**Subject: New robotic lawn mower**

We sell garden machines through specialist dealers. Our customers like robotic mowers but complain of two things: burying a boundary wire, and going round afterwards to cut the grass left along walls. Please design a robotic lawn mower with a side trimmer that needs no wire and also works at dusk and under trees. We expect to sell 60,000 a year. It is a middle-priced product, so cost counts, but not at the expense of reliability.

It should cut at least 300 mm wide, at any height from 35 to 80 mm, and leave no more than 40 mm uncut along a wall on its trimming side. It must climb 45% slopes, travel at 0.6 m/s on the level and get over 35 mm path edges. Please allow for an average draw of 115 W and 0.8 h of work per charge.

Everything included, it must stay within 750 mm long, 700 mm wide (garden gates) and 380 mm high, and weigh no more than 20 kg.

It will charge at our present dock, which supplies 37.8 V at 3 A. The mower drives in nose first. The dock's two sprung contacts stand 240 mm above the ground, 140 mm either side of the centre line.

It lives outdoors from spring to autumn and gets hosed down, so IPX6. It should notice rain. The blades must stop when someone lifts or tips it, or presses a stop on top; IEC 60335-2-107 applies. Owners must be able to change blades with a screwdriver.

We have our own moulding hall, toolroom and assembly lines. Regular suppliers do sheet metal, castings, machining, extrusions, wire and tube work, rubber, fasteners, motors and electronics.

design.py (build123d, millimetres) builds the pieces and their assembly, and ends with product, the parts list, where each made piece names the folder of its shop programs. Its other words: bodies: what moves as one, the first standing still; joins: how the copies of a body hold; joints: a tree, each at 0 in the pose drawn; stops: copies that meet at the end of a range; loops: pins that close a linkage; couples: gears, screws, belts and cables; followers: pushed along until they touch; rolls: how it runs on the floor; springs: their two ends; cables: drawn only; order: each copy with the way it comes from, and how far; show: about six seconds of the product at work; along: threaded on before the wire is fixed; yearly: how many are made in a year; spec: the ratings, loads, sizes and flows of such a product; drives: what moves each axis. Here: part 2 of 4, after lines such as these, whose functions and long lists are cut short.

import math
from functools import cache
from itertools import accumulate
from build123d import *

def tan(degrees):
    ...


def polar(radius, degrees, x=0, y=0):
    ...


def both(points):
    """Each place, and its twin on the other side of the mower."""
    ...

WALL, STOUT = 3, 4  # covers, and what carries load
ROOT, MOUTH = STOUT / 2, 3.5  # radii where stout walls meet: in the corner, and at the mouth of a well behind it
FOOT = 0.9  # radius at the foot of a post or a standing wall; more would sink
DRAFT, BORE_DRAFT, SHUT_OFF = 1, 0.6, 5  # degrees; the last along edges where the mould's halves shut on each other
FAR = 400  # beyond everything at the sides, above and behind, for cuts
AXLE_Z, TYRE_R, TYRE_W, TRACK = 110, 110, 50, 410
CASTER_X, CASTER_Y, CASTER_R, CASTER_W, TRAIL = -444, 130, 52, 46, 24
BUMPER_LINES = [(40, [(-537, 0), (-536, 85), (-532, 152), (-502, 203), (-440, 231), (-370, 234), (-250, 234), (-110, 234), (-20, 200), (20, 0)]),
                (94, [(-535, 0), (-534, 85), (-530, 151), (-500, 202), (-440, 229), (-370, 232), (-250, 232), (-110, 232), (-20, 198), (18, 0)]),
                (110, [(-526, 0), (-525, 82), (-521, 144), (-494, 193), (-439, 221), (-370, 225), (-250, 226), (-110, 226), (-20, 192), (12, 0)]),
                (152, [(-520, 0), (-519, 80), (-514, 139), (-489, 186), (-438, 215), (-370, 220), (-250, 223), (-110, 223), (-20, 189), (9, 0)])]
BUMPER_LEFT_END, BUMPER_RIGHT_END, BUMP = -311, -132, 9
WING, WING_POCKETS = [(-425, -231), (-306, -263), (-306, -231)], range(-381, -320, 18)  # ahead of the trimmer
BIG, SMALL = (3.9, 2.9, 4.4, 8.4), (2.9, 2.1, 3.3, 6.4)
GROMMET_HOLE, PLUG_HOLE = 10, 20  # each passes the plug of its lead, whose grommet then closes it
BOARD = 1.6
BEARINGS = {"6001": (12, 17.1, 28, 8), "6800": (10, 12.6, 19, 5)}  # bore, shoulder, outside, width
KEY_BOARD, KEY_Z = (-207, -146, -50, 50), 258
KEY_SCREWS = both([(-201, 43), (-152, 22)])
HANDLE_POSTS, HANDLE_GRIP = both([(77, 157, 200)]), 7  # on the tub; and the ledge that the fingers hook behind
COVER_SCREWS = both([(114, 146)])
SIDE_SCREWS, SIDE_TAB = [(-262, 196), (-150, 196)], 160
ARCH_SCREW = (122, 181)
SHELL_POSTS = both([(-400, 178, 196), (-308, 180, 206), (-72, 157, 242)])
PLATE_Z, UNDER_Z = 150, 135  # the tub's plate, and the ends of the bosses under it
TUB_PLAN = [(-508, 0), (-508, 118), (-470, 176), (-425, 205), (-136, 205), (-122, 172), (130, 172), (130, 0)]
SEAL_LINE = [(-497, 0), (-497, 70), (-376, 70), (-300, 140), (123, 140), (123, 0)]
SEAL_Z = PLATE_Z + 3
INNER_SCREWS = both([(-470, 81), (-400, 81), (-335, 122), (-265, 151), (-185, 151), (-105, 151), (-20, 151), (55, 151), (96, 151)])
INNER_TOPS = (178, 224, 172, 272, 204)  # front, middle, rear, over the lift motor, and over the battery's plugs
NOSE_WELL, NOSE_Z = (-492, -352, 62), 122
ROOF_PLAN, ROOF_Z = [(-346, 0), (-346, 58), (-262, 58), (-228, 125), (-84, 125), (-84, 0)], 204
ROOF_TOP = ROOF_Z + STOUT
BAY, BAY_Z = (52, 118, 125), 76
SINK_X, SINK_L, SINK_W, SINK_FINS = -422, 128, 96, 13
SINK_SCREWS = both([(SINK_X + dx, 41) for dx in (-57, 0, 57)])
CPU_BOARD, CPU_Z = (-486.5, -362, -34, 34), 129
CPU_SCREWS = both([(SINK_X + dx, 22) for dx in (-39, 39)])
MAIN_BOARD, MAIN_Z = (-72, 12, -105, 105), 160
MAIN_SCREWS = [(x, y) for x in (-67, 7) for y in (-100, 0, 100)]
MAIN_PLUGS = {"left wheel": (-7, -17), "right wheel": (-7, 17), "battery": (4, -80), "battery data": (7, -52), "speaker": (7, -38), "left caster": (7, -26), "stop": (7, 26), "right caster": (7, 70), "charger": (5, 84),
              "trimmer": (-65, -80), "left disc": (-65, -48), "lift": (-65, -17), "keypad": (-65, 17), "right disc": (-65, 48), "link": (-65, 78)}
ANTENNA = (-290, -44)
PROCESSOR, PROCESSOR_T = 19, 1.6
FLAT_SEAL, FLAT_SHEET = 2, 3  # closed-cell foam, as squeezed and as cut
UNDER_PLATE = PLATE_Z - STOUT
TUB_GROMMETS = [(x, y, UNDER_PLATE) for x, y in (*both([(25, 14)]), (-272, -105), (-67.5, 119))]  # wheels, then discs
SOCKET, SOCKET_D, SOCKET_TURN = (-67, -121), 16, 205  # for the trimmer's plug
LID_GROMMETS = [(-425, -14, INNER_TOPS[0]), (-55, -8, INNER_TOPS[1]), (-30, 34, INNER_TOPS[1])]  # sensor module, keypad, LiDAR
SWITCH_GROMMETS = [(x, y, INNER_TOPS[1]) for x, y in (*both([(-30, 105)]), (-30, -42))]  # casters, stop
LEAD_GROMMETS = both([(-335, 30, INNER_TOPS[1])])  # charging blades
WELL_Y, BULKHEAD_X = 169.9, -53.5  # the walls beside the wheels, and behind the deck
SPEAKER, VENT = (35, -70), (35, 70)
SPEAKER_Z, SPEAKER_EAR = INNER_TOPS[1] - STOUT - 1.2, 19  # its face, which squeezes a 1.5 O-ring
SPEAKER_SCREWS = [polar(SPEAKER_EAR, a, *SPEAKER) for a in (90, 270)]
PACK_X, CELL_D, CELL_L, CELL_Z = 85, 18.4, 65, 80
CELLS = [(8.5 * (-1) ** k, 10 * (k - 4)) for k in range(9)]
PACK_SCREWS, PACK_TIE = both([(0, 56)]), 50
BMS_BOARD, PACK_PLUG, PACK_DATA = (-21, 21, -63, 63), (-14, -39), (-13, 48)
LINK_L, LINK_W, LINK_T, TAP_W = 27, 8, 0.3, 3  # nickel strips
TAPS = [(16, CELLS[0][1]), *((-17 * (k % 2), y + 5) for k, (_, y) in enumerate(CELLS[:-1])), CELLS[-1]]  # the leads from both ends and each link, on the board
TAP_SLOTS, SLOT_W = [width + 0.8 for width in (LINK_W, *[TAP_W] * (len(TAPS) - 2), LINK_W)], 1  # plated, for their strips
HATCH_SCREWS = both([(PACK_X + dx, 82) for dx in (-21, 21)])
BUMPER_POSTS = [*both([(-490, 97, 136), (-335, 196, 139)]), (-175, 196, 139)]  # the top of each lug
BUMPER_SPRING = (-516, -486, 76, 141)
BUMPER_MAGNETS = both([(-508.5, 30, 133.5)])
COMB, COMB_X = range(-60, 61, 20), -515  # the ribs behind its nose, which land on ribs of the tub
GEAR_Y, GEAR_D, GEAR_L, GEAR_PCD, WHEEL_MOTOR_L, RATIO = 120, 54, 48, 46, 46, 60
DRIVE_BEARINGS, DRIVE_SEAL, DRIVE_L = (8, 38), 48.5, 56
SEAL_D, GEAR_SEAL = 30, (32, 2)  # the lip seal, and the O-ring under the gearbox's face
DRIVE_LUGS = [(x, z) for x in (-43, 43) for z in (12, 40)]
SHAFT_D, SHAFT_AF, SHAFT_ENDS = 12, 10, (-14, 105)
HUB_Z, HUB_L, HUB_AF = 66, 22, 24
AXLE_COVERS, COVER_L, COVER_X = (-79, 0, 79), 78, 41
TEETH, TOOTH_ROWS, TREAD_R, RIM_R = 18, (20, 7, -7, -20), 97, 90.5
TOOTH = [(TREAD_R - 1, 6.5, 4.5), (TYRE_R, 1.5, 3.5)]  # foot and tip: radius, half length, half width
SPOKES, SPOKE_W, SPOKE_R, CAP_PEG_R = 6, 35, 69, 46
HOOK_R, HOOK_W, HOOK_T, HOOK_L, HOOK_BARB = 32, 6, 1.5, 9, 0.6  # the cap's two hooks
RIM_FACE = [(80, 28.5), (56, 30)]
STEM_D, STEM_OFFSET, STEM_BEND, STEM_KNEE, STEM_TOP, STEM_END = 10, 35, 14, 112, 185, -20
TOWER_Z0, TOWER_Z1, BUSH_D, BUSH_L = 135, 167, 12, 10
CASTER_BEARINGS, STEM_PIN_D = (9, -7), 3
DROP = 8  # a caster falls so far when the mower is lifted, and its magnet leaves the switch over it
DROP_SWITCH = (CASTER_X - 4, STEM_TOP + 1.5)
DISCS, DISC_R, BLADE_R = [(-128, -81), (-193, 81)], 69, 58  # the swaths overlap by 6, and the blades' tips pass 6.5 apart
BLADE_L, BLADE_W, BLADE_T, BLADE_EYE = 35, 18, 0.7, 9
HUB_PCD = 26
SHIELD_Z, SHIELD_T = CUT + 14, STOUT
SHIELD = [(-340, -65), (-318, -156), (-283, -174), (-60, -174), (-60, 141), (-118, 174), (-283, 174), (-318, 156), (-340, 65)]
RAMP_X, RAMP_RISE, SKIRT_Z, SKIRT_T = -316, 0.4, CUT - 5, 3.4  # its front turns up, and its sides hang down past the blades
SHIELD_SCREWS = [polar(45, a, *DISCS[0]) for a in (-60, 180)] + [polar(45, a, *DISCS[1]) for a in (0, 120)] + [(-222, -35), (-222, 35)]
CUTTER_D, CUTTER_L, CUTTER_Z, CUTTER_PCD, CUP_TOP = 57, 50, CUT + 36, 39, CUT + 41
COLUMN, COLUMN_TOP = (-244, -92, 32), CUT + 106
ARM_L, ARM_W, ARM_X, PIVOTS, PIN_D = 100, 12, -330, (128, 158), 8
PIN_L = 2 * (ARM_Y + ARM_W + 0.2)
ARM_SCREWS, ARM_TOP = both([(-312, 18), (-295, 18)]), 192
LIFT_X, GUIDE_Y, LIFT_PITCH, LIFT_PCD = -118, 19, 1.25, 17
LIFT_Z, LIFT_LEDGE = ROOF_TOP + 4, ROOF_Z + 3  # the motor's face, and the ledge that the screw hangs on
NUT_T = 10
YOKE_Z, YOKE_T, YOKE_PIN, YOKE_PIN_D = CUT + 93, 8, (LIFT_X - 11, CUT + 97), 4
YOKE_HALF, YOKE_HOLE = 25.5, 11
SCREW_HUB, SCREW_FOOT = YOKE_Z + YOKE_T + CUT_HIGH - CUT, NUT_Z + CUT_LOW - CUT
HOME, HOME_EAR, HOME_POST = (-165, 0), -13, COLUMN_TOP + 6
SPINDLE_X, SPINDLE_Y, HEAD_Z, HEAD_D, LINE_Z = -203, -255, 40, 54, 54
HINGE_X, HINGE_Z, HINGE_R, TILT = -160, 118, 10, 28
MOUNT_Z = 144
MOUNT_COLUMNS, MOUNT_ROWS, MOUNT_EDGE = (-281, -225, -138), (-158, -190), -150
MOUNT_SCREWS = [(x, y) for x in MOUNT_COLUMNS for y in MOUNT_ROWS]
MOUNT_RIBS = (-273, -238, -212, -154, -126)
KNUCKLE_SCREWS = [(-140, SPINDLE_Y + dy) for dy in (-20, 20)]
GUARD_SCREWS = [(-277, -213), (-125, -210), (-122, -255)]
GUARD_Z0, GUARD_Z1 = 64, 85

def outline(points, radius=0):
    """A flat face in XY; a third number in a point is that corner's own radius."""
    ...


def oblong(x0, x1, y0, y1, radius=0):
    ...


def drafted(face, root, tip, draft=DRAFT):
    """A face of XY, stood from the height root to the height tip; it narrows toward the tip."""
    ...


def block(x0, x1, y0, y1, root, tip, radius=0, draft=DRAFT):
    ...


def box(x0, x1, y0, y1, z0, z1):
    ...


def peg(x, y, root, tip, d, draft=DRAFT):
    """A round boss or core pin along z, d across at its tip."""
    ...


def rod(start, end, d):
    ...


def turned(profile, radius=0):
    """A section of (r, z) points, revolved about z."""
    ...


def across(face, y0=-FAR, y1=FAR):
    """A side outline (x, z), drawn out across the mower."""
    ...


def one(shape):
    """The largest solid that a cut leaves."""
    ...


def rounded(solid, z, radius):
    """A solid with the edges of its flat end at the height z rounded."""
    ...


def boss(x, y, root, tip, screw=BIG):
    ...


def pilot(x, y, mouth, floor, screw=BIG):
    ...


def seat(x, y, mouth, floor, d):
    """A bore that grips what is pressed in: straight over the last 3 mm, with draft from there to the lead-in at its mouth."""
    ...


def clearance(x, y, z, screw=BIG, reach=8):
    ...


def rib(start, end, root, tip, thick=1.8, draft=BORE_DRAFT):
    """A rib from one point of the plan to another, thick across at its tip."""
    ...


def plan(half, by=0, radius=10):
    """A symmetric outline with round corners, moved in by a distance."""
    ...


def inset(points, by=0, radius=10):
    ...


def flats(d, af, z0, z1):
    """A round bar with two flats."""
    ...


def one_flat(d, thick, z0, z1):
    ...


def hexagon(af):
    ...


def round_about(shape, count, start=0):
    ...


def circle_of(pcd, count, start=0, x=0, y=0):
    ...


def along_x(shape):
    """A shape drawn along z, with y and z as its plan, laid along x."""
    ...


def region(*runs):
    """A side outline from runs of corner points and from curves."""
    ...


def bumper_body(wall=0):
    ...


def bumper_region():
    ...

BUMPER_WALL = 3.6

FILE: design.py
def make_bumper():
    front = BUMPER_LINES[1][1][0][0]
    seat_x, _, spring_y, _ = BUMPER_SPRING
    with BuildPart() as bumper:
        add(bumper_body().cut(bumper_body(BUMPER_WALL)))
        ribs = [block(front + 5 * abs(y / 151) ** 3.3 - 3.2, front + 15, y - 2, y + 2, 45, 92, draft=0.6) for y in (16.5 * (k + 0.5) for k in range(-9, 9))]
        add([one(piece.cut(bumper_body(BUMPER_WALL / 2))) for piece in ribs])  # on the front
        gussets = [((-545, y), (COMB_X, y)) for y in COMB]
        gussets += [((x, side * 240), (x, side * 213)) for x in (-415, -365, -318) for side in (-1, 1)] + [((x, 240), (x, 213)) for x in (-270, -220, -150)]
        add([one(rib(a, b, 150, 60, 1.3) & bumper_body(WALL / 2)) for a, b in gussets])
        add(drafted(outline(WING), 48, 55, 3))
        add([one(block(x, x + 16, -FAR, -235, 47, 52.6, draft=3) & drafted(inset(WING, 2, 0), 47, 53, 3)) for x in WING_POCKETS], mode=Mode.SUBTRACT)
        lugs = []
        for x, y, z in BUMPER_POSTS:  # each lug turns up along the wall, as far as the rim
            side = math.copysign(1, y)
            if x < CASTER_X:
                lugs.append(block(-530, x + 15, side * (spring_y - 8), y + side * 11, 150, z - WALL, 3, SHUT_OFF).cut(block(seat_x, 0, -FAR, FAR, 151, z, draft=BORE_DRAFT)))
            else:
                riser = 217 if x < BUMPER_LEFT_END else 222.7
                lugs.append(block(x - BUMP - 11, x + 12, y - side * 11, side * 234, 150, z - WALL, 3, SHUT_OFF).cut(block(-FAR, 0, -riser, riser, 151, z)))
        lugs += [block(-530, x + 7, y - 7.5, y + 7.5, 150, z - 5.5, 2).cut(block(seat_x - 1.5, 0, -FAR, FAR, 151, z, draft=SHUT_OFF)) for x, y, z in BUMPER_MAGNETS]
        add([one(lug & bumper_body(WALL / 2)) for lug in lugs])
        add(bumper_region(), mode=Mode.INTERSECT)
        add([block(x - BUMP - 4.8, x + 4.2, y - 4.3, y + 4.3, z - 4, z + 1, 4.1, 0) for x, y, z in BUMPER_POSTS], mode=Mode.SUBTRACT)
        add([peg(x, y, z + 1, z - 4, 10.1) for x, y, z in BUMPER_MAGNETS], mode=Mode.SUBTRACT)
    return bumper.part


# ---------------------------------------------------------------- chassis

def lug_top(z):
    """Height of the drive housing's lugs, which have draft along the axle."""
    return UNDER_Z - z * tan(0.5)


def drive_screws():
    return both([(x, GEAR_Y + z, lug_top(z)) for x, z in DRIVE_LUGS])


def axle_cover_screws():
    return [(x, y) for x in (-COVER_X, COVER_X) for y in AXLE_COVERS]


def seal_band(half_width, root, tip, draft=DRAFT):
    return drafted(plan(SEAL_LINE, -half_width), root, tip, draft).cut(drafted(plan(SEAL_LINE, half_width), root, tip, -draft))


def make_tub():
    under = UNDER_PLATE
    x0, x1, half = NOSE_WELL
    b0, b1, bay = BAY
    hanging = drive_screws() + [(x, y, UNDER_Z) for x, y in axle_cover_screws() + COVER_SCREWS]
    towers, (switch_x, switch_z) = both([(CASTER_X, CASTER_Y)]), DROP_SWITCH
    with BuildPart() as tub:
        add(drafted(plan(TUB_PLAN), under, PLATE_Z))
        add([rounded(block(x0, x1, -half, half, under + 1, NOSE_Z, 9), NOSE_Z, STOUT + ROOT), rounded(block(b0, b1, -bay, bay, under + 1, BAY_Z, 9), BAY_Z, 3),
             rounded(drafted(plan(ROOF_PLAN, -STOUT), PLATE_Z - 1, ROOF_TOP), ROOF_TOP, STOUT + ROOT)])
        fillet(tub.edges(Select.NEW), ROOT)
        add([rounded(block(x0 + STOUT, x1 - STOUT, STOUT - half, half - STOUT, PLATE_Z + 0.01, NOSE_Z + STOUT, 5), NOSE_Z + STOUT, ROOT),
             rounded(block(b0 + STOUT, b1 - STOUT, STOUT - bay, bay - STOUT, PLATE_Z + 0.01, BAY_Z + STOUT, 5), BAY_Z + STOUT, ROOT), rounded(drafted(plan(ROOF_PLAN), under - 0.01, ROOF_Z), ROOF_Z, ROOT)], mode=Mode.SUBTRACT)
        fillet(tub.edges(Select.NEW), MOUTH)
        add(seal_band(4.2, PLATE_Z - 0.5, SEAL_Z))
        add(seal_band(2.2, SEAL_Z + 0.5, PLATE_Z), mode=Mode.SUBTRACT)
        add([rib((b1 - 3.5, y), (129, y), under + 1, BAY_Z + 0.5, 2) for y in range(-100, 101, 40)])  # skids at the tail
        fillet(tub.edges(Select.NEW).filter_by(lambda edge: edge.length > 40), FOOT)
        ribs = [((x, side * 128), (x, side * 203)) for x in (-355, -290, -235, -150) for side in (-1, 1) if side > 0 or x < -300]
        add([rib(a, b, under + 1, under - 4, 2.4) for a, b in ribs])
        add([rib((x, MOUNT_EDGE + 2), (x, -203), PLATE_Z - 1, 157.5, 3) for x in MOUNT_COLUMNS] + [rib((x, -126), (x, MOUNT_EDGE + 0.6), under + 2, 138, 2.4) for x in MOUNT_COLUMNS])  # over and beside the trimmer's mount
        add([rib((COMB_X + BUMP - 0.15, y), (x0 + 2, y), under + 1, 135, 2.4) for y in COMB[1:-1]])  # they take the bumper's blow
        for y in (-WELL_Y, WELL_Y):
            add([rib((-118, y), (88, y), PLATE_Z - 1, 200, 2.6), rib((-118, y), (BULKHEAD_X + 2, y), under + 1, 119, 2.6), rib((-BULKHEAD_X, y), (122, y), under + 1, 84, 2.4)])
            fillet(tub.edges(Select.NEW).filter_by(lambda edge: edge.length > 20 and abs(edge.center().Y) < WELL_Y), FOOT)
        add(rib((BULKHEAD_X, -WELL_Y), (BULKHEAD_X, WELL_Y), under + 1, 119.5, 2.4))

        # bosses, towers and posts
        add([boss(x, y, under + 1, z) for x, y, z in hanging])
        add([block(x - 6, x + 5.5, math.copysign(160, y), y + math.copysign(5.5, y), under, PLATE_Z, 3) for x, y in both([ARCH_SCREW])])
        add([boss(x, y, under + 1, UNDER_Z, SMALL) for x, y in both([ARCH_SCREW])])
        add([boss(x, y, under + 1, tip) for x, y in INNER_SCREWS for tip in (SEAL_Z, 139)])
        add([boss(x, y, under + 1, SIDE_TAB) for x, y in both(SIDE_SCREWS)])
        add([boss(x, y, under + 1, tip) for x, y in MOUNT_SCREWS for tip in (MOUNT_Z, 158)])
        add([boss(x, y, under + 1, MAIN_Z, SMALL) for x, y in MAIN_SCREWS])
        add([boss(x, y, NOSE_Z + 1, NOSE_Z + 14) for x, y in SINK_SCREWS] + [boss(x, y, BAY_Z + 1, BAY_Z + 14) for x, y in HATCH_SCREWS])
        add([boss(x, y, ROOF_Z + 1, ARM_TOP) for x, y in ARM_SCREWS] + [peg(LIFT_X, GUIDE_Y, ROOF_Z + 1, ROOF_Z - 11, 11)])
        add([block(HOME[0] - 11.5, HOME[0] + 11.5, -7.5, 7.5, ROOF_TOP - 1, ROOF_TOP + 2, 2), *(boss(HOME[0] + HOME_EAR, 0, ROOF_Z + 2, tip, SMALL) for tip in (ROOF_TOP + 2, ROOF_Z - 4))])  # for the home switch
        add(turned([(11.2, -5), (14.9, -5), (14.7, 4.5), (13, 4.5), (12.6, 3), (12.6, 0), (11.3, 0)]).moved(Location((LIFT_X, 0, LIFT_Z))))  # for the lift motor and its O-ring
        add([peg(LIFT_X, 0, ROOF_TOP - 1, LIFT_Z, 15.6), *(rib(polar(6.5, a, LIFT_X), polar(12, a, LIFT_X), ROOF_TOP - 1, LIFT_Z, 5) for a in range(45, 360, 90))])
        add([peg(x, y, under + 1, tip, 18.6, BORE_DRAFT) for x, y in towers for tip in (TOWER_Z0, TOWER_Z1)] + [peg(x, y, under + 1, z, 15) for x, y, z in SHELL_POSTS + HANDLE_POSTS])
        fillet(tub.edges(Select.NEW), FOOT)
        add([rib(polar(8, a, x, y), polar(38, a, x, y), PLATE_Z - 1, TOWER_Z1 - 3, 2.4) for x, y in towers for a in (0, 90, 180, 270)])
        add([peg(switch_x + HOME_EAR, y, under + 1, switch_z + 2, 10) for _, y in towers] + [boss(*ANTENNA, ROOF_Z + 2, tip, SMALL) for tip in (ROOF_TOP + 2, ROOF_Z - 5)])
        add([p for x, y, z in BUMPER_POSTS for p in (peg(x, y, under + 1, z + 0.2, 10.5), peg(x, y, z + 1, z - WALL - 0.3, 7.9))])
        _, rear, spring_y, _ = BUMPER_SPRING
        for y in (-spring_y, spring_y):
            add([block(rear - 0.15, rear + 2.5, y - 7.5, y + 7.5, under + 1, 136.5), *(rib((rear - 17, y + dy), (rear + 1, y + dy), under + 1, 136.6, 1.6) for dy in (-6, 6))])

        # holes
        holes = [pilot(x, y, z, z + 12) for x, y, z in hanging] + [pilot(x, y, UNDER_Z, UNDER_Z + 11, SMALL) for x, y in both([ARCH_SCREW])]
        holes += [pilot(x, y, SEAL_Z, SEAL_Z - 12) for x, y in INNER_SCREWS] + [pilot(x, y, SIDE_TAB, SIDE_TAB - 11.5) for x, y in both(SIDE_SCREWS)]
        holes += [pilot(x, y, MOUNT_Z, MOUNT_Z + 12) for x, y in MOUNT_SCREWS] + [pilot(x, y, MAIN_Z, MAIN_Z - 10, SMALL) for x, y in MAIN_SCREWS]
        holes += [pilot(x, y, NOSE_Z, NOSE_Z + 12) for x, y in SINK_SCREWS] + [pilot(x, y, BAY_Z, BAY_Z + 12) for x, y in HATCH_SCREWS]
        holes += [pilot(x, y, ARM_TOP, ARM_TOP + 12) for x, y in ARM_SCREWS] + [pilot(x, y, z - WALL - 0.3, z + 9.5) for x, y, z in BUMPER_POSTS]
        holes += [hole for x, y, z in SHELL_POSTS + HANDLE_POSTS for hole in (peg(x, y, under - 1, z - WALL, 9.6), clearance(x, y, z, reach=4))]
        holes += [peg(x, y, z - 1, PLATE_Z + 1, PLUG_HOLE, BORE_DRAFT) for x, y, z in TUB_GROMMETS] + [peg(*SOCKET, under - 1, PLATE_Z + 1, SOCKET_D + 0.2), pilot(*ANTENNA, ROOF_TOP + 2, ROOF_Z - 3.3, SMALL)]
        holes += [peg(LIFT_X, 0, LIFT_Z + 1, LIFT_LEDGE, 12.2, BORE_DRAFT), peg(LIFT_X, 0, LIFT_LEDGE + 1, ROOF_Z - 1, 10.3, BORE_DRAFT), seat(LIFT_X, GUIDE_Y, ROOF_Z - 11, ROOF_Z, 5.92)]
        holes += [peg(x, y, LIFT_Z + 1, ROOF_Z - 1, 2.7, BORE_DRAFT) for x, y in lift_screws()] + [peg(x, y, ROOF_Z - 1, LIFT_Z - 2.5, 2.4) for x, y in circle_of(25.2, 4, 45, LIFT_X)]
        holes += [block(HOME[0] - 9.25, HOME[0] + 9.25, -5.25, 5.25, ROOF_TOP + 3, ROOF_TOP), pilot(HOME[0] + HOME_EAR, 0, ROOF_TOP + 2, ROOF_Z - 2.3, SMALL)]
        holes += [block(SINK_X - 46, SINK_X + 46, -30, 30, NOSE_Z + 5, NOSE_Z - 1, 5), block(PACK_X - 23, PACK_X + 23, -66, 66, BAY_Z + 5, BAY_Z - 1, 5)]
        for x, y in towers:  # for two flanged bushes, and the switch over them
            holes += [seat(x, y, TOWER_Z0, TOWER_Z0 + BUSH_L - 0.8, BUSH_D - 0.08), seat(x, y, TOWER_Z1, TOWER_Z1 - BUSH_L + 0.8, BUSH_D - 0.08), peg(x, y, TOWER_Z0, TOWER_Z1, STEM_D + 0.6, BORE_DRAFT)]
            holes += [pilot(switch_x + HOME_EAR, y, switch_z + 2, switch_z - 8, SMALL), peg(switch_x + HOME_EAR, y, under - 1, switch_z - 11, 4.6), block(switch_x - 9.15, x, y - 7, y + 7, switch_z + 3, switch_z - 0.1)]
        add(holes, mode=Mode.SUBTRACT)
    return tub.part


def lift_screws():
    return circle_of(LIFT_PCD, 4, 45, LIFT_X, 0)


def make_gasket():
    """Closed-cell foam; it stands 1.4 above its groove until the inner lid is screwed down."""
    with BuildPart() as gasket:
        add(seal_band(2, PLATE_Z, SEAL_Z + 1.4, 0))
    return gasket.part


def make_inner_lid():
    front, middle, rear, turret, plugs = INNER_TOPS
    top = SEAL_Z + STOUT
    rooms = [([(-493, 0), (-493, 66), (-340, 66), (-340, 0)], front), ([(-362, 0), (-362, 76), (-298, 136), (66, 136), (66, 0)], middle), ([(40, 0), (40, 130), (119, 130), (119, 0)], rear),
             ([(36, 0), (36, 68), (96, 68), (96, 0)], plugs)]
    with BuildPart() as lid:
        add(drafted(plan(SEAL_LINE, -6.5), SEAL_Z, top))
        outside = [(drafted(plan(half, 0, 12), top - 1, z, 1.5), z) for half, z in rooms] + [(peg(LIFT_X, 0, middle - 1, turret, 46, 1.5), turret)]
        add([rounded(room, z, STOUT + ROOT) for room, z in outside])
        fillet(lid.edges(Select.NEW), ROOT)
        within = [(drafted(plan(half, STOUT - 0.1, 12), SEAL_Z - 0.5, z - STOUT, 1.5), z) for half, z in rooms] + [(peg(LIFT_X, 0, middle - STOUT - 1, turret - STOUT, 38.4, 1.5), turret)]
        add([rounded(room, z - STOUT, ROOT) for room, z in within], mode=Mode.SUBTRACT)
        fillet(lid.edges(Select.NEW), MOUTH)
        add([peg(x, y, SEAL_Z, top, 14) for x, y in INNER_SCREWS])
        add([rib((x, -132), (x, 132), middle - 3, middle - 8, 2.4) for x in (-260, -75, 0)])
        add([peg(*SPEAKER, middle - 1, SPEAKER_Z, 34), *(boss(x, y, middle - 2, tip, SMALL) for x, y in SPEAKER_SCREWS for tip in (SPEAKER_Z, middle + 5.5))])
        add([peg(*SPEAKER, middle - 9, middle - STOUT, 27.3, 0), *(pilot(x, y, SPEAKER_Z, SPEAKER_Z + 8.8, SMALL) for x, y in SPEAKER_SCREWS)], mode=Mode.SUBTRACT)
        holes = [peg(x, y, SEAL_Z - 1, top + 1, BIG[2]) for x, y in INNER_SCREWS] + [peg(x, y, z + 1, z - STOUT - 1, GROMMET_HOLE, BORE_DRAFT) for x, y, z in SWITCH_GROMMETS + LEAD_GROMMETS]
        holes += [peg(x, y, z + 1, z - STOUT - 1, PLUG_HOLE, BORE_DRAFT) for x, y, z in LID_GROMMETS]
        holes += [peg(*VENT, middle - STOUT - 1, middle + 1, 12.2), *(peg(*p, middle - STOUT - 1, middle + 1, 5.5) for p in [SPEAKER, *circle_of(16, 6, 0, *SPEAKER)])]
        add(holes, mode=Mode.SUBTRACT)
    return lid.part


def make_finned_plate():
    """Its face toward the tub lies on z = 0."""
    screws = [(x - SINK_X, y) for x, y in SINK_SCREWS]
    posts = [(x - SINK_X, y) for x, y in CPU_SCREWS]
    rise = CPU_Z - NOSE_Z + FLAT_SEAL
    with BuildPart() as plate:
        with BuildSketch():
            RectangleRounded(SINK_L, SINK_W, 6)
        extrude(amount=-WALL, taper=2)
        for y in (6.4 * (k - SINK_FINS // 2) for k in range(SINK_FINS)):
            runs = [(-61, 61)] if abs(y) < 34 else [(-50, -7), (7, 50)]
            add([rib((a, y), (b, y), -WALL + 0.5, -12, 1.6, 3) for a, b in runs])
        add([peg(x, y, -0.5, FLAT_SEAL, 8, 5) for x, y in screws] + [peg(x, y, -0.5, rise, 6.4, 3) for x, y in posts])
        add(block(-16, 16, -16, 16, -0.5, rise - PROCESSOR_T - 1, 3, 5))  # under the processor
        add([block(-13, 13, y - 1.9, y + 1.9, -WALL - 0.1, rise - PROCESSOR_T - 4, 1, 4) for y in (-9.6, -3.2, 3.2, 9.6)], mode=Mode.SUBTRACT)
        add([peg(x, y, -WALL - 1, 2, 4.4, 3) for x, y in screws] + [peg(x, y, rise + 0.5, -0.5, 2.2, 2) for x, y in posts], mode=Mode.SUBTRACT)
    return plate.part


def flat_gasket(length, width, band):
    with BuildPart() as gasket:
        with BuildSketch():
            RectangleRounded(length, width, 6)
            RectangleRounded(length - 2 * band, width - 2 * band, 2, mode=Mode.SUBTRACT)
        extrude(amount=FLAT_SHEET)
    return gasket.part


SINK_GASKET, HATCH_GASKET = (103, 71, 4), (57, 143, 4)


def make_plate_gasket():
    return flat_gasket(*SINK_GASKET)


def make_hatch_gasket():
    return flat_gasket(*HATCH_GASKET)


def make_hatch():
    """Its face toward the tub lies on z = 0."""
    screws = [(x - PACK_X, y) for x, y in HATCH_SCREWS]
    with BuildPart() as hatch:
        with BuildSketch():
            RectangleRounded(62, 230, 7)
        extrude(amount=-STOUT, taper=2)
        add([drafted(outline([(-14, y), (29, y - 2), (29, y + 2)], 0.5), -STOUT + 0.5, -9, 2) for y in range(-75, 76, 30)])  # skids
        add([rib((x, -95), (x, 95), -STOUT + 0.5, -11, 2.4, 2) for x in (-28.5, 28.5)])  # they keep it flat on its gasket
        add([peg(x, y, -0.5, FLAT_SEAL, 9, 5) for x, y in screws])
        add([peg(x, y, -STOUT - 1, FLAT_SEAL + 1, size[2]) for places, size in ((screws, BIG), (PACK_SCREWS, SMALL)) for x, y in places], mode=Mode.SUBTRACT)
    return hatch.part


def make_cell_holder():
    """The cells' ends lie on z = 0; its two feet stand on the hatch, or carry the board. Two ties draw both holders on to the cells."""
    foot, tie, reach = BAY_Z - FLAT_SEAL - CELL_Z, (CELL_L - PACK_TIE) / 2, PACK_SCREWS[1][1] + 6
    with BuildPart() as holder:
        add(block(-6, 6, -reach, reach, -1.5, 1.5, 5.5, 2))
        add([boss(x, y, 0, tip) for x, y in PACK_SCREWS for tip in (foot, tie)])
        fillet(holder.edges(Select.NEW), 1)
        add([peg(x, y, -1.5, 8, CELL_D + 3.2, 1.5) for x, y in CELLS])
        add([rounded(peg(x, y, 8.2, 0, CELL_D + 0.15, BORE_DRAFT), 0, 0.5) for x, y in CELLS] + [peg(x, y, tie + 1, foot - 1, 3.2, BORE_DRAFT) for x, y in PACK_SCREWS], mode=Mode.SUBTRACT)
        add([peg(x, y, -2, 0.6, 9.4, 3) for x, y in CELLS] + [rib(a, b, -2, 0.6, 8.6, 3) for a, b in zip(CELLS, CELLS[1:])], mode=Mode.SUBTRACT)  # room for the links
    return holder.part


def make_cell_link():
    with BuildPart() as link:
        with BuildSketch():
            SlotOverall(LINK_L, LINK_W)
        extrude(amount=LINK_T)
    return link.part


def bare_board(size, screws, more=()):
    x0, x1, y0, y1 = size
    with BuildPart() as board:
        with BuildSketch():
            with Locations(((x0 + x1) / 2, (y0 + y1) / 2)):
                Rectangle(x1 - x0, y1 - y0)
            with Locations(*screws):
                Circle(1.6, mode=Mode.SUBTRACT)
            for x, y, d in more:
                with Locations((x, y)):
                    Circle(d / 2, mode=Mode.SUBTRACT)
        extrude(amount=BOARD)
    return board.part


def xt60_holes(x, y):
    return [(x, y + dy, 4.5) for dy in (-3.6, 3.6)]


def make_motor_board():
    return bare_board(MAIN_BOARD, MAIN_SCREWS, xt60_holes(*MAIN_PLUGS["battery"]))


def make_computing_board():
    return bare_board(CPU_BOARD, CPU_SCREWS)


def make_keypad_board():
    return bare_board(KEY_BOARD, KEY_SCREWS)


def make_battery_board():
    with BuildPart() as board:
        add(bare_board(BMS_BOARD, PACK_SCREWS, xt60_holes(*PACK_PLUG)))
        with BuildSketch():
            for at, length in zip(TAPS, TAP_SLOTS):
                with Locations(at):
                    SlotOverall(length, SLOT_W, rotation=90)
        extrude(amount=BOARD, mode=Mode.SUBTRACT)
    return board.part


# ---------------------------------------------------------------- wheel drives; z runs outward along the axle

def make_axle_cover():
    def trough(r, top):
        side = [(r + 1.5, top), (r * math.cos(0.04), -r * math.sin(0.04))]
        return across(region(side, [Edge.make_three_point_arc(side[1], (0, -r), (-side[1][0], side[1][1]))], [(-side[0][0], top)]), -COVER_L, COVER_L)

    top = UNDER_Z - AXLE_Z
    with BuildPart() as cover:
        add([trough(32, top - 1), box(-COVER_X - 8, COVER_X + 8, -COVER_L, COVER_L, top - WALL, top)])
        fillet(cover.edges(Select.NEW).filter_by(Axis.Y), WALL / 2)
        add(trough(32 - WALL, top + 0.5), mode=Mode.SUBTRACT)
        add(block(-COVER_X - 7, COVER_X + 7, -COVER_L / 2, COVER_L / 2, top + 1, -33, 3, 0.5), mode=Mode.INTERSECT)
        add([clearance(x, 0, top, reach=4) for x in (-COVER_X, COVER_X)] + [peg(0, y, -34, -27, 5, 0) for y in (-20, 20)], mode=Mode.SUBTRACT)  # and drains
    return cover.part

def make_drive_housing(cross_holes=True):
    top = UNDER_Z - AXLE_Z
    inner, outer = DRIVE_BEARINGS
    with BuildPart() as housing:
        add(drafted(outline([(-35, top, 0), (-35, -35, 24), (35, -35, 24), (35, top, 0)]), 0, 48, 0.5))
        add(drafted(oblong(-50, 50, top - WALL - 0.5, top), 0, 48, 0.5))
        fillet(housing.edges(Select.NEW).filter_by(lambda edge: edge.length > 40 and edge.center().Y < top - 1 and 1 < edge.center().Z < 47), ROOT)
        add(rounded(drafted(outline([(-31.4, top - STOUT, 3), (-31.4, -31.4, 20), (31.4, -31.4, 20), (31.4, top - STOUT, 3)]), 49, 4, 0.5), 4, ROOT), mode=Mode.SUBTRACT)
        add(peg(0, 0, 3, DRIVE_L, SEAL_D + 5, 0.5))
        fillet(housing.edges(Select.NEW), 0.8)
        add([rib(polar(15, a), polar(reach, a), 3, 44, 1.8) for a, reach in ((0, 33), (90, top - 2), (180, 33), (270, 33))])
        # seats for two 6001 bearings and the lip seal
        add([seat(0, 0, 0, inner + 8, 27.94), peg(0, 0, outer + 1, inner, 25.4, BORE_DRAFT), seat(0, 0, DRIVE_SEAL, outer, 27.94)], mode=Mode.SUBTRACT)
        r = SEAL_D / 2
        add(turned([(0, DRIVE_SEAL), (r - 0.08, DRIVE_SEAL), (r, DRIVE_L - 0.4), (r + 0.45, DRIVE_L + 0.2), (0, DRIVE_L + 0.2)]), mode=Mode.SUBTRACT)  # wider than the seal's size only in the lead-in at its mouth
        r = GEAR_SEAL[0] / 2
        add(turned([(r - 0.1, -0.5), (r + 2.75, -0.5), (r + 2.65, 1.5), (r, 1.5)]), mode=Mode.SUBTRACT)  # the O-ring's groove
        add([hole for x, y in GEAR_HOLES for hole in (peg(x, y, 5, -1, 4.4), peg(x, y, 4 + ROOT, 4, 8.3))], mode=Mode.SUBTRACT)  # with a spot face for each head
        if cross_holes:
            add([rod((x, top - 5, z), (x, top + 1, z), BIG[2]) for x, z in DRIVE_LUGS], mode=Mode.SUBTRACT)
    return housing.part


COLLAR_D, COLLAR_L, TONGUE_END = 15, 3, 2
WAVE_Z = DRIVE_BEARINGS[1] + 8
CLIP_Z = WAVE_Z + 1  # a wave washer between bearing and clip takes up the housing's scatter
FLATS_END = HUB_Z + HUB_L - 0.5


def make_wheel_shaft():
    start, end = SHAFT_ENDS
    r, collar = SHAFT_D / 2, DRIVE_BEARINGS[0]
    with BuildPart() as shaft:
        with BuildSketch(Plane.XZ):
            Polygon((0, start), (r - 0.5, start), (r, start + 0.5), (r, collar - COLLAR_L), (COLLAR_D / 2, collar - COLLAR_L), (COLLAR_D / 2, collar), (r, collar),
                    (r, CLIP_Z), (5.75, CLIP_Z), (5.75, CLIP_Z + 1.1), (r, CLIP_Z + 1.1), (r, FLATS_END - 1), (r - 1, FLATS_END), (3.2, FLATS_END), (3.2, FLATS_END + 3), (4, FLATS_END + 3),
                    (4, end - 1), (3, end), (0, end), align=None)  # groove for a DIN 471 clip, and M8
        revolve(axis=Axis.Z)
        add([box(side * SHAFT_AF / 2, side * 10, -10, 10, z0, z1) for side in (-1, 1) for z0, z1 in ((start - 1, TONGUE_END), (HUB_Z, FLATS_END + 1))], mode=Mode.SUBTRACT)
    return shaft.part


def make_wheel_hub():
    with BuildPart() as hub:
        add(drafted(hexagon(HUB_AF), 0, HUB_L, 0))
        add(flats(SHAFT_D + 0.1, SHAFT_AF + 0.1, -1, HUB_L + 1), mode=Mode.SUBTRACT)
    return hub.part


RIM_FLOOR = GEAR_Y + HUB_Z + HUB_L - TRACK / 2  # the rim's and the tyre's origin is the middle of the tread
RIM_BARREL = [(RIM_R, -TYRE_W / 2), (RIM_R - 0.5, 21), (88, 21, 1), (87.9, TYRE_W / 2)]
BACK_R = RIM_R - 2


def make_rim():
    (r1, z1), (r2, z2) = RIM_FACE
    with BuildPart() as rim:
        add(turned([*RIM_BARREL, (r1, z1), (r2, z2), (15.5, z2), (15, RIM_FLOOR + 4, ROOT), (0, RIM_FLOOR + 4), (0, RIM_FLOOR - 20), (16, RIM_FLOOR - 20), (16.2, RIM_FLOOR - 2, ROOT), (17.8, RIM_FLOOR),
                    (18.4, z2 - STOUT, ROOT), (r2, z2 - STOUT), (r1 - 0.9, z1 - STOUT), (84.2, 22.4, ROOT), (84.3, 17.4), (RIM_R - 4.4, 15, ROOT), (RIM_R - 3.8, WALL - TYRE_W / 2), (BACK_R, WALL - TYRE_W / 2),
                    (BACK_R + 0.1, -TYRE_W / 2)]))
        add(round_about(one(rib((15.6, 0), (RIM_R - 2, 0), z2, -14, 2) & turned([(15.2, -15), (RIM_R - 2, -15), (RIM_R - 2, 19.5), (86.5, 19.5), (86.5, 24), (r1, z1 - 1.5), (r2, z2 - 1.5), (17, z2 - 1.5), (16.5, 4), (15.2, 4)])), 2 * SPOKES, 15))
        add([peg(x, y, z2 - 1, z2 - 9, 8, 0.5) for x, y in circle_of(2 * CAP_PEG_R, SPOKES)])
        add(round_about(block(-9.2, 9.2, HOOK_R - 1.2, HOOK_R + 3, z2 - 1, z2 - HOOK_L, draft=SHUT_OFF), SPOKES))  # the cap's hooks catch under these
        add(round_about(block(-HOOK_W / 2 - 0.5, HOOK_W / 2 + 0.5, HOOK_R - HOOK_T - 1.4, HOOK_R + 0.15, z2 + 1, z2 - HOOK_L - 1, draft=BORE_DRAFT), SPOKES), mode=Mode.SUBTRACT)
        add([drafted(hexagon(HUB_AF + 42 * tan(BORE_DRAFT)), RIM_FLOOR - 21, RIM_FLOOR, BORE_DRAFT), peg(0, 0, RIM_FLOOR + 5, RIM_FLOOR - 1, 8.6)], mode=Mode.SUBTRACT)
        add([peg(x, y, z2 + 1, z2 - 10, 4.1, BORE_DRAFT) for x, y in circle_of(2 * CAP_PEG_R, SPOKES)], mode=Mode.SUBTRACT)
    return rim.part


def make_wheel_back():
    """It keeps grass out of the rim."""
    with BuildPart() as back:
        add(turned([(14.5, 0), (BACK_R + 0.05, 0), (BACK_R - 0.05, WALL), (17.5, WALL), (17.4, 6), (14.6, 6)]))
    return back.part


def make_tyre():
    half = TYRE_W / 2
    tooth = Solid.make_loft([Wire.make_polygon([(r, -y, -z), (r, y, -z), (r, y, z), (r, -y, z)]) for r, y, z in TOOTH], ruled=True)
    with BuildPart() as tyre:
        add(turned([*RIM_BARREL, (93, half + 0.8), (TREAD_R, half), (TREAD_R, -half)]))
        add([t for row, z in enumerate(TOOTH_ROWS) for t in round_about(tooth.moved(Location((0, 0, z))), TEETH, row % 2 * 180 / TEETH)])
    return tyre.part


def hook_room(side):
    """What a slide clears over the barb of one of the cap's hooks; the barb's back is a ramp, so that the cap can be prised off."""
    top = RIM_FACE[1][1]
    catch = top - HOOK_L - 0.05
    section = [(HOOK_R, top), (HOOK_R, catch), (HOOK_R + 0.8, catch - 0.8), (FAR, catch - 0.8), (FAR, top)]
    return along_x(drafted(outline([(side * y, z) for y, z in section]), -HOOK_W / 2 - 1, HOOK_W / 2 + 1, 0))


def make_wheel_cap(barbs=True):
    (r1, z1), (r2, z2) = RIM_FACE
    edge = z2 + (z1 - z2) * (r1 - 4 - r2) / (r1 - r2)
    star = []
    for k in range(SPOKES):
        spoke = [(SPOKE_R, -SPOKE_W / 2, 4), (SPOKE_R, SPOKE_W / 2, 4), (SPOKE_W / 2 / tan(180 / SPOKES), SPOKE_W / 2, 3)]
        star += [(*polar(math.hypot(x, y), math.degrees(math.atan2(y, x)) + 360 * k / SPOKES), r) for x, y, r in spoke]
    with BuildPart() as cap:
        add(turned([(0, z2 + 5), (14, z2 + 5), (16.5, z2 + 7), (20, z2 + 7), (32, z2 + 2.5), (r2 - 0.1, z2 + 2.5), (r1 - 4, edge + 1.6), (r1 - 4, edge), (r2, z2), (31, z2), (19.5, z2 + 4.7), (17, z2 + 4.7), (14.6, z2 + 2.7), (0, z2 + 2.7)]))
        add(drafted(outline(star), z1 - 1, z2 + 8, 3), mode=Mode.INTERSECT)
        add([peg(x, y, z2 + 1, z2 - 8, 3.8, BORE_DRAFT) for x, y in circle_of(2 * CAP_PEG_R, SPOKES)])
        tip = z2 - HOOK_L - 3
        for side in (-1, 1):
            hook = [(HOOK_R - HOOK_T - 0.15, z2 + 1), (HOOK_R - HOOK_T, tip), (HOOK_R - 0.5, tip), (HOOK_R + HOOK_BARB, tip + 2), (HOOK_R + HOOK_BARB + 0.15, z2 + 1)]
            add(one(along_x(drafted(outline([(side * y, z) for y, z in hook]), -FAR, FAR, 0)) & block(-HOOK_W / 2, HOOK_W / 2, -FAR, FAR, z2 + 2, tip - 1, draft=BORE_DRAFT)))
            if barbs:
                add(hook_room(side), mode=Mode.SUBTRACT)
    return cap.part


# ---------------------------------------------------------------- casters

STEM_PATH = [(0, 0, STEM_TOP), (0, 0, STEM_KNEE), (0, STEM_OFFSET, STEM_KNEE), (TRAIL, STEM_OFFSET, CASTER_R), (TRAIL, STEM_END, CASTER_R)]
PIN_OFF = 1 + STEM_PIN_D / 2  # from a face, past a shim or a flange, to the middle of a pin
STEM_PINS, AXLE_PIN = (TOWER_Z0 - 1 - PIN_OFF, TOWER_Z1 + DROP + PIN_OFF), CASTER_BEARINGS[0] + 5 + PIN_OFF  # heights, and a place along the axle
MAGNET_HOLE = (6.1, 3)


def make_caster_stem():
    d, depth = MAGNET_HOLE
    with BuildPart() as stem:
        with BuildLine() as path:
            FilletPolyline(*STEM_PATH, radius=STEM_BEND)
        with BuildSketch(Plane(STEM_PATH[0], z_dir=(0, 0, -1))):
            Circle(STEM_D / 2)
        sweep(path=path.line)
        add([*(rod((0, -7, z), (0, 7, z), STEM_PIN_D) for z in STEM_PINS), rod((TRAIL - 7, AXLE_PIN, CASTER_R), (TRAIL + 7, AXLE_PIN, CASTER_R), STEM_PIN_D)], mode=Mode.SUBTRACT)
        add(turned([(0, STEM_TOP + 1), (d / 2, STEM_TOP + 1), (d / 2, STEM_TOP - depth), (0, STEM_TOP - depth - d / 2 / tan(59))]), mode=Mode.SUBTRACT)
    return stem.part


def caster_tread():
    """The outside and the inside of half a caster wheel, as (r, z, corner radius)."""
    half = CASTER_W / 2
    return [(CASTER_R, 0, 0), (CASTER_R - 1.5, half - 1, 7), (38, half, 0)], [(38, half - WALL, 0), (CASTER_R - 4.3, half - 3.8, 4)]


def make_caster_wheel():
    outside, within = caster_tread()
    half, (near, far) = CASTER_W / 2, CASTER_BEARINGS
    with BuildPart() as wheel:
        r = BEARINGS["6800"][2] / 2
        hub = [(r + 9, half, 0), (r + 6, near + 5, 0), (r + 0.05, near + 5, 0), (r - 0.03, near + 3, 0), (r - 0.03, near, 0), (r - 0.9, near, 0), (r - 1.1, far + 5, 0), (r - 0.03, far + 5, 0), (r - 0.03, far + 2, 0),
               (r + 0.05, far, 0), (r + 2.8, far, 0), (r + 3, near + 2, 0), (r + 8, near + 2, 0), (r + 11, half - WALL, 0)]
        lip = [(CASTER_R - 3.1, 0, 0), (CASTER_R - 2.9, -3, 0), (CASTER_R - 1.8, -3, 0), (CASTER_R - 1.7, 0, 0)]
        add(turned([*outside, *hub, *within, *lip]))  # seats for two 6800 bearings
        room = turned([(r + 1.5, 2), (CASTER_R - 2, 2), (CASTER_R - 4, half - 5), (42, half - 1.5), (r + 10, half - 1.5), (r + 7, near + 3.5), (r + 1.5, near + 3.5)])
        add(round_about(one(rib((r + 1.6, 0), (CASTER_R, 0), half, 3, 1.5) & room), 6))
    return wheel.part


def make_caster_cover():
    outside, within = caster_tread()
    half = CASTER_W / 2
    with BuildPart() as cover:
        add(turned([*outside, (0, half + 1, 0), (0, half + 1 - WALL, 0), *within, (CASTER_R - 3.2, 3.3, 0), (CASTER_R - 1.7, 3.3, 0), (CASTER_R - 1.6, 0, 0)]))
    return cover.part


# ---------------------------------------------------------------- deck

def make_shield():
    top, nose, rear = SHIELD_Z + SHIELD_T, SHIELD[0][0] - 5, SHIELD[3][0] + 5
    rise = (RAMP_X - nose) * RAMP_RISE
    side = [(nose, SHIELD_Z + rise), (RAMP_X + (SHIELD_Z - SKIRT_Z) / RAMP_RISE, SKIRT_Z), (rear, SKIRT_Z), (rear, top), (RAMP_X + 1, top), (nose, top + rise + 0.5)]
    within = [*SHIELD[:3], (rear + 20, SHIELD[3][1]), (rear + 20, SHIELD[4][1] - 14), *SHIELD[5:]]  # open to the rear
    with BuildPart() as shield:
        add(drafted(inset(SHIELD, 0, 8), top + rise + 1, SKIRT_Z - 1))
        add(across(outline(side)), mode=Mode.INTERSECT)
        add(rounded(drafted(inset(within, SKIRT_T, 8), SKIRT_Z - 1, SHIELD_Z), SHIELD_Z, ROOT), mode=Mode.SUBTRACT)
        add([peg(x, y, SHIELD_Z + 5, SHIELD_Z - 1, 39) for x, y in DISCS] + [peg(x, y, SHIELD_Z + 5, SHIELD_Z - 1, BIG[2]) for x, y in SHIELD_SCREWS], mode=Mode.SUBTRACT)
        add(peg(*SHELL_POSTS[-2][:2], SHIELD_Z + 17, SHIELD_Z - 1, 10), mode=Mode.SUBTRACT)  # a driver's way to the shell's screw
    return shield.part


def cross_pins(x, d, half):
    return [rod((x, -half, z), (x, half, z), d) for z in PIVOTS]


def yoke_slot(y0, y1):
    """The way of the yoke's pins in the carrier, which swings forward as it leaves the middle height."""
    x, z = YOKE_PIN
    r = YOKE_PIN_D / 2 + 0.1
    return across(oblong(x - r - 0.5, x + r + 9.5, z - r, z + r, r - 0.3), y0, y1)


def make_carrier(cross_holes=True):
    base = SHIELD_Z + SHIELD_T
    x0, x1, half = COLUMN
    floor, r = CUTTER_Z - WALL, CUTTER_D / 2
    with BuildPart() as carrier:
        with BuildSketch(Plane.XY.offset(base)):
            with Locations(*DISCS):
                Circle(51)
            with Locations(((x0 + x1) / 2, 0)):
                RectangleRounded(x1 - x0 + 12, 2 * half + 20, 8)
        extrude(amount=WALL)
        add([peg(x, y, base + 1, CUP_TOP, CUTTER_D + 9, BORE_DRAFT) for x, y in DISCS] + [rounded(block(x0, x1, -half, half, base + 1, COLUMN_TOP, 7.5, 0.5), COLUMN_TOP, STOUT)])
        fillet(carrier.edges(Select.NEW), ROOT)
        add([rib((x + dx, math.copysign(half - 2, y)), (x + dx, y - math.copysign(28, y)), base + 1, CUP_TOP - 2, 2) for x, y in DISCS for dx in (-15, 15)])
        add(rounded(block(x0 + STOUT, x1 - STOUT, STOUT - half, half - STOUT, base - 0.1, COLUMN_TOP - STOUT, 3.5, 0.5), COLUMN_TOP - STOUT, ROOT), mode=Mode.SUBTRACT)
        fillet(carrier.edges(Select.NEW), WALL)
        add([boss(x, y, base + 1, base + 14) for x, y in SHIELD_SCREWS] + [peg(*HOME, COLUMN_TOP - 1, HOME_POST, 10.5)])
        room = [(0, CUP_TOP + 1), (r + 0.8, CUP_TOP + 1), (r + 0.3, CUTTER_Z, 0.3), (7, CUTTER_Z), (7, floor + 1), (10.97, floor + 1), (10.97, floor - 2), (11.05, floor - 6.3),
                (13.8, floor - 6.3), (14, floor, 1), (r + 0.9, floor, WALL / 2), (r + 1.2, base - 1), (0, base - 1)]  # the motor stands free in the disc's draught, over the lip seal
        add([turned(room).moved(Location((x, y, 0))) for x, y in DISCS], mode=Mode.SUBTRACT)
        add([block(x - r - 6, x + r + 6, y - 4, y + 4, CUP_TOP + 1, CUTTER_Z, draft=3) for x, y in DISCS], mode=Mode.SUBTRACT)  # drains
        add([peg(*p, floor - 1, CUTTER_Z + 1, 4.4, 0) for x, y in DISCS for p in circle_of(CUTTER_PCD, 4, 45, x, y)], mode=Mode.SUBTRACT)
        add([pilot(x, y, base, base + 12) for x, y in SHIELD_SCREWS], mode=Mode.SUBTRACT)
        add([block(LIFT_X - 21, x1 - 7, 6 - half, half - 5.5, COLUMN_TOP - 6, COLUMN_TOP + 1, 2), peg(*HOME, HOME_POST + 1, HOME_POST - 3, 6.1, 0), peg(*HOME, COLUMN_TOP - 5, HOME_POST - 5, 5.5)], mode=Mode.SUBTRACT)
        if cross_holes:
            add([*cross_pins(ARM_X + ARM_L, PIN_D + 0.25, half + 1), yoke_slot(-half - 1, half + 1)], mode=Mode.SUBTRACT)
    return carrier.part


def make_arm_bracket(cross_holes=True):
    half = COLUMN[2]
    with BuildPart() as bracket:
        add(rounded(block(ARM_X - 11, -286, -half, half, PIVOTS[0] - 9, ARM_TOP, 5.5, 0.5), ARM_TOP, 4))
        add(rounded(block(ARM_X - 11 + WALL, -286 - WALL, WALL + 0.5 - half, half - WALL - 0.5, PIVOTS[0] - 9.1, ARM_TOP - WALL, 2.5, 0.5), ARM_TOP - WALL, 1.5), mode=Mode.SUBTRACT)
        add([clearance(x, y, ARM_TOP, reach=4) for x, y in ARM_SCREWS], mode=Mode.SUBTRACT)
        if cross_holes:
            add(cross_pins(ARM_X, PIN_D + 0.25, half + 1), mode=Mode.SUBTRACT)
    return bracket.part


def make_lift_arm():
    with BuildPart() as arm:
        with BuildSketch():
            with Locations((ARM_L / 2, 0)):
                SlotCenterToCenter(ARM_L, 13.4)
        extrude(amount=ARM_W, taper=BORE_DRAFT)
        add([rounded(block(6.6, ARM_L - 6.6, -4.4, 4.4, root, web, 1.5), web, 1.1) for root, web in ((-0.1, ARM_W / 2 - 1.2), (ARM_W + 0.1, ARM_W / 2 + 1.2))], mode=Mode.SUBTRACT)
        add([seat(x, 0, mouth, floor, PIN_D - 0.08) for x in (0, ARM_L) for mouth, floor in ((0, 7.4), (ARM_W, 4.6))], mode=Mode.SUBTRACT)
    return arm.part


PIN_GROOVE, PIN_GROOVE_D = (PIN_L, PIN_L + 0.95), 7


def make_arm_pin():
    """The underside of its head lies on z = 0; the groove takes a DIN 6799 clip."""
    r, (g0, g1) = PIN_D / 2, PIN_GROOVE
    with BuildPart() as pin:
        add(turned([(0, -2.6, 0), (6, -2.6, 0.6), (6, 0, 0.3), (r, 0, 0), (r, g0, 0), (PIN_GROOVE_D / 2, g0, 0), (PIN_GROOVE_D / 2, g1, 0), (r, g1, 0), (r, g1 + 2.5, 0.6), (0, g1 + 2.5, 0)]))
    return pin.part


LIFT_HUB_TOP, LIFT_SET_Z, LIFT_BORE, LIFT_HUB_D, LIFT_FLANGE_D = LIFT_Z - 2.3, ROOF_Z - 3.8, 12.5, 10, 11.9


def make_lift_screw():
    """Its greased flange carries the deck on a ledge of the tub, and the motor keeps it there."""
    hub, flange = LIFT_HUB_D / 2, LIFT_FLANGE_D / 2
    with BuildPart() as screw:
        with BuildSketch(Plane.XZ):
            Polygon((0, SCREW_FOOT - 4), (3, SCREW_FOOT - 4), (4, SCREW_FOOT - 3), (4, SCREW_FOOT - 0.75), (3, SCREW_FOOT - 0.75), (3, SCREW_FOOT), (4, SCREW_FOOT), (4, SCREW_HUB - 2.5), (3.2, SCREW_HUB - 2.5),
                    (3.2, SCREW_HUB), (hub, SCREW_HUB), (hub, LIFT_LEDGE), (flange, LIFT_LEDGE), (flange, LIFT_HUB_TOP), (2.01, LIFT_HUB_TOP), (2.01, LIFT_HUB_TOP - LIFT_BORE), (0, LIFT_HUB_TOP - LIFT_BORE), align=None)  # M8
        revolve(axis=Axis.Z)
        add(rod((0, 0, LIFT_SET_Z), (7, 0, LIFT_SET_Z), 3), mode=Mode.SUBTRACT)  # M3
    return screw.part


def make_lift_nut(tapped=True):
    with BuildPart() as nut:
        add([peg(0, 0, NUT_T, 0, 13.5), peg(0, GUIDE_Y, NUT_T, 0, 11), block(-8, 8, -8, GUIDE_Y + 6.5, NUT_T, NUT_T - WALL, 6), rib((0, 6), (0, GUIDE_Y - 5), NUT_T - 1, 1, 2.2)])
        add([peg(0, 0, -1, NUT_T + 1, 8, 0) if tapped else peg(0, 0, -1, NUT_T + 1, 6.2), peg(0, GUIDE_Y, -1, NUT_T + 1, 6.2, BORE_DRAFT)], mode=Mode.SUBTRACT)
    return nut.part


def make_lift_yoke(cross_holes=True):
    """It rests on the nut and carries the deck by two pins, so that the deck is free to rise over a bump."""
    x, z = YOKE_PIN[0] - LIFT_X, YOKE_PIN[1] - YOKE_Z
    with BuildPart() as yoke:
        add([peg(0, 0, 0, YOKE_T, 12.6), peg(0, GUIDE_Y, 0, YOKE_T, 11), block(x, 8, 1 - YOKE_HALF, GUIDE_Y + 6.5, 0, WALL, 4), rib((0, 6), (0, GUIDE_Y - 5), 1, YOKE_T - 1, 2.2)])
        add([block(x - 4, x + 4, -YOKE_HALF, YOKE_HALF, 0, YOKE_T, 1), block(x + 3, -5, -1.5, 1.5, 1, YOKE_T - 0.5)])
        add(block(x - 2, x + 2, YOKE_HOLE + 2 - YOKE_HALF, YOKE_HALF - YOKE_HOLE - 2, YOKE_T + 0.1, WALL, 0.8), mode=Mode.SUBTRACT)
        add([peg(0, 0, -1, YOKE_T + 1, 8.3, BORE_DRAFT), peg(0, GUIDE_Y, -1, YOKE_T + 1, 6.2, BORE_DRAFT)], mode=Mode.SUBTRACT)
        if cross_holes:
            add([rod((x, side * (YOKE_HALF + 1), z), (x, side * (YOKE_HALF - YOKE_HOLE), z), YOKE_PIN_D - 0.06) for side in (-1, 1)], mode=Mode.SUBTRACT)
    return yoke.part


DISH_Z, HUB_FLANGE, HUB_H = 12, 5, 14  # the first above the blades' underside, as are the disc's sizes


def make_disc_hub(tapped=True):
    with BuildPart() as hub:
        with BuildSketch():
            Circle(18)
        extrude(amount=HUB_FLANGE)
        with BuildSketch():
            Circle(8)
        extrude(amount=HUB_H)
        add([one_flat(8.05, 7.05, -1, HUB_H + 1)] + [peg(x, y, -1, HUB_FLANGE + 1, 4 if tapped else 3, 0) for x, y in circle_of(HUB_PCD, 3)], mode=Mode.SUBTRACT)
    return hub.part


def make_disc():
    seats = circle_of(2 * BLADE_R, 3, 60)
    with BuildPart() as disc:
        add(turned([(0, DISH_Z - 7.5, 0), (7.3, DISH_Z - 7.5, 1.5), (8.6, DISH_Z - WALL, 0), (24, DISH_Z - WALL, 12), (48, 1, 12), (DISC_R, 1, 1), (DISC_R - 0.2, 6, 0), (DISC_R - 2.2, 6, 0), (DISC_R - 2.5, 4, 0),
                    (48.5, 4, 9), (24.5, DISH_Z, 15), (6.6, DISH_Z, 0), (5.8, DISH_Z - 5.7, 0), (0, DISH_Z - 5.7, 0)]))
        add([peg(x, y, 3, 8.5, 10) for x, y in seats])
        add([seat(x, y, 1, 8.6, 4.92) for x, y in seats] + [peg(x, y, 5, DISH_Z + 1, 4.4, 0) for x, y in circle_of(HUB_PCD, 3)], mode=Mode.SUBTRACT)  # for M4 inserts, and the hub's screws
        arc = turned([(20.2, 0.5), (22.8, 0.5), (22.2, 1.7), (20.8, 1.7)])
        add([one(arc.moved(Location((x, y, 0))) & peg(0, 0, 0, 3, 2 * DISC_R - 3, 5)) for x, y in circle_of(2 * DISC_R + 2, 3, 60)], mode=Mode.SUBTRACT)  # round each blade's seat
    return disc.part


BLADE_HOLE, BLADE_BEVEL = 5.8, 20


def make_blade():
    edge = BLADE_W / 2
    with BuildPart() as blade:
        with BuildSketch():
            with Locations((BLADE_L / 2 - BLADE_EYE, 0)):
                RectangleRounded(BLADE_L, BLADE_W, 1)
            Circle(BLADE_HOLE / 2, mode=Mode.SUBTRACT)
        extrude(amount=BLADE_T)
        with BuildSketch(Plane.YZ):
            for side in (-1, 1):
                Polygon(*[(side * edge, 0), (side * edge, 1), (side * (edge - 1 / tan(BLADE_BEVEL)), 1)][::side], align=None)
        extrude(amount=BLADE_L, both=True, mode=Mode.SUBTRACT)
    return blade.part


# ---------------------------------------------------------------- trimmer

def make_trimmer_mount():
    under = MOUNT_Z - WALL
    with BuildPart() as mount:
        add(drafted(outline([(-288, MOUNT_EDGE), (-288, -223), (-150, -223), (-150, -285), (-130, -285), (-113, -266), (-113, -184), (-121, -174), (-121, MOUNT_EDGE)], 4), MOUNT_Z, under))
        ribs = [rib((x, MOUNT_EDGE - 2), (x, -209), under + 1, under - 20, 2.2) for x in MOUNT_RIBS]
        ribs += [rib(a, b, under + 1, under - 24, 2) for a, b in (((-272, -213), (-238, -213)), ((-154, -210), (-130, -210)), ((-124, -215), (-122, -250)))]
        add([*ribs, rounded(block(-240, -152, -221, -199, under + 1, GUARD_Z1 + 3, 5.5, 0.5), GUARD_Z1 + 3, 4), *(peg(x, y, under + 1, GUARD_Z1, 14) for x, y in GUARD_SCREWS)])
        fillet(mount.edges(Select.NEW).group_by(Axis.Z, tol_digits=2)[-1], 1.2)
        add(rounded(block(-237, -155, -218, -202, MOUNT_Z + 0.1, GUARD_Z1 + 6, 2.5, 0.5), GUARD_Z1 + 6, WALL / 2), mode=Mode.SUBTRACT)
        fillet(mount.edges(Select.NEW), WALL)
        add([rounded(peg(x, y, MOUNT_Z + 1, GUARD_Z1 + WALL, 9), GUARD_Z1 + WALL, 0.7) for x, y in GUARD_SCREWS], mode=Mode.SUBTRACT)
        add([clearance(x, y, MOUNT_Z, reach=4) for x, y in MOUNT_SCREWS + KNUCKLE_SCREWS] + [clearance(x, y, GUARD_Z1, reach=4) for x, y in GUARD_SCREWS], mode=Mode.SUBTRACT)
        add([block(x - 5, x + 5, y - 5, y + 10, under - 0.5, MOUNT_Z + 1, 4.5) for x, y in INNER_SCREWS if MOUNT_COLUMNS[0] < x < MOUNT_COLUMNS[-1] and y < 0], mode=Mode.SUBTRACT)  # round the tub's bosses
    return mount.part


LUG_Y, HINGE_D = 13, 6


def make_knuckle(drilled=True):
    """Its origin lies on the hinge; the barrel's lug stops on its web."""
    top, foot = MOUNT_Z - WALL - HINGE_Z, -18
    screws = [(x - HINGE_X, y - SPINDLE_Y) for x, y in KNUCKLE_SCREWS]
    with BuildPart() as knuckle:
        add(block(HINGE_R + 0.3, HINGE_R + 4.3, -28, 28, top, foot, 1.2))
        add(block(HINGE_R + 2, 27, -27, 27, top, top - WALL, 1.5, 2))
        add([peg(x, y, top - 1, top - 14, 7.6, 1.5) for x, y in screws] + [rib((HINGE_R + 2.5, y), (x, y), top - 1, top - 13, 3.4, 2) for x, y in screws])
        for side in (-1, 1):
            add(block(-9.5, HINGE_R + 2.6, side * (LUG_Y + 0.1), side * 29, top, -11, 2))
            add(block(-6.6, HINGE_R - 0.2, side * (LUG_Y + 2.9), side * 26.2, top + 0.1, -8, 2, 2), mode=Mode.SUBTRACT)
        add([peg(x, y, top + 0.5, top - 11.5, 2.8, 2) for x, y in screws], mode=Mode.SUBTRACT)
        if drilled:
            add(rod((0, -31, 0), (0, 31, 0), HINGE_D - 0.01), mode=Mode.SUBTRACT)
    return knuckle.part
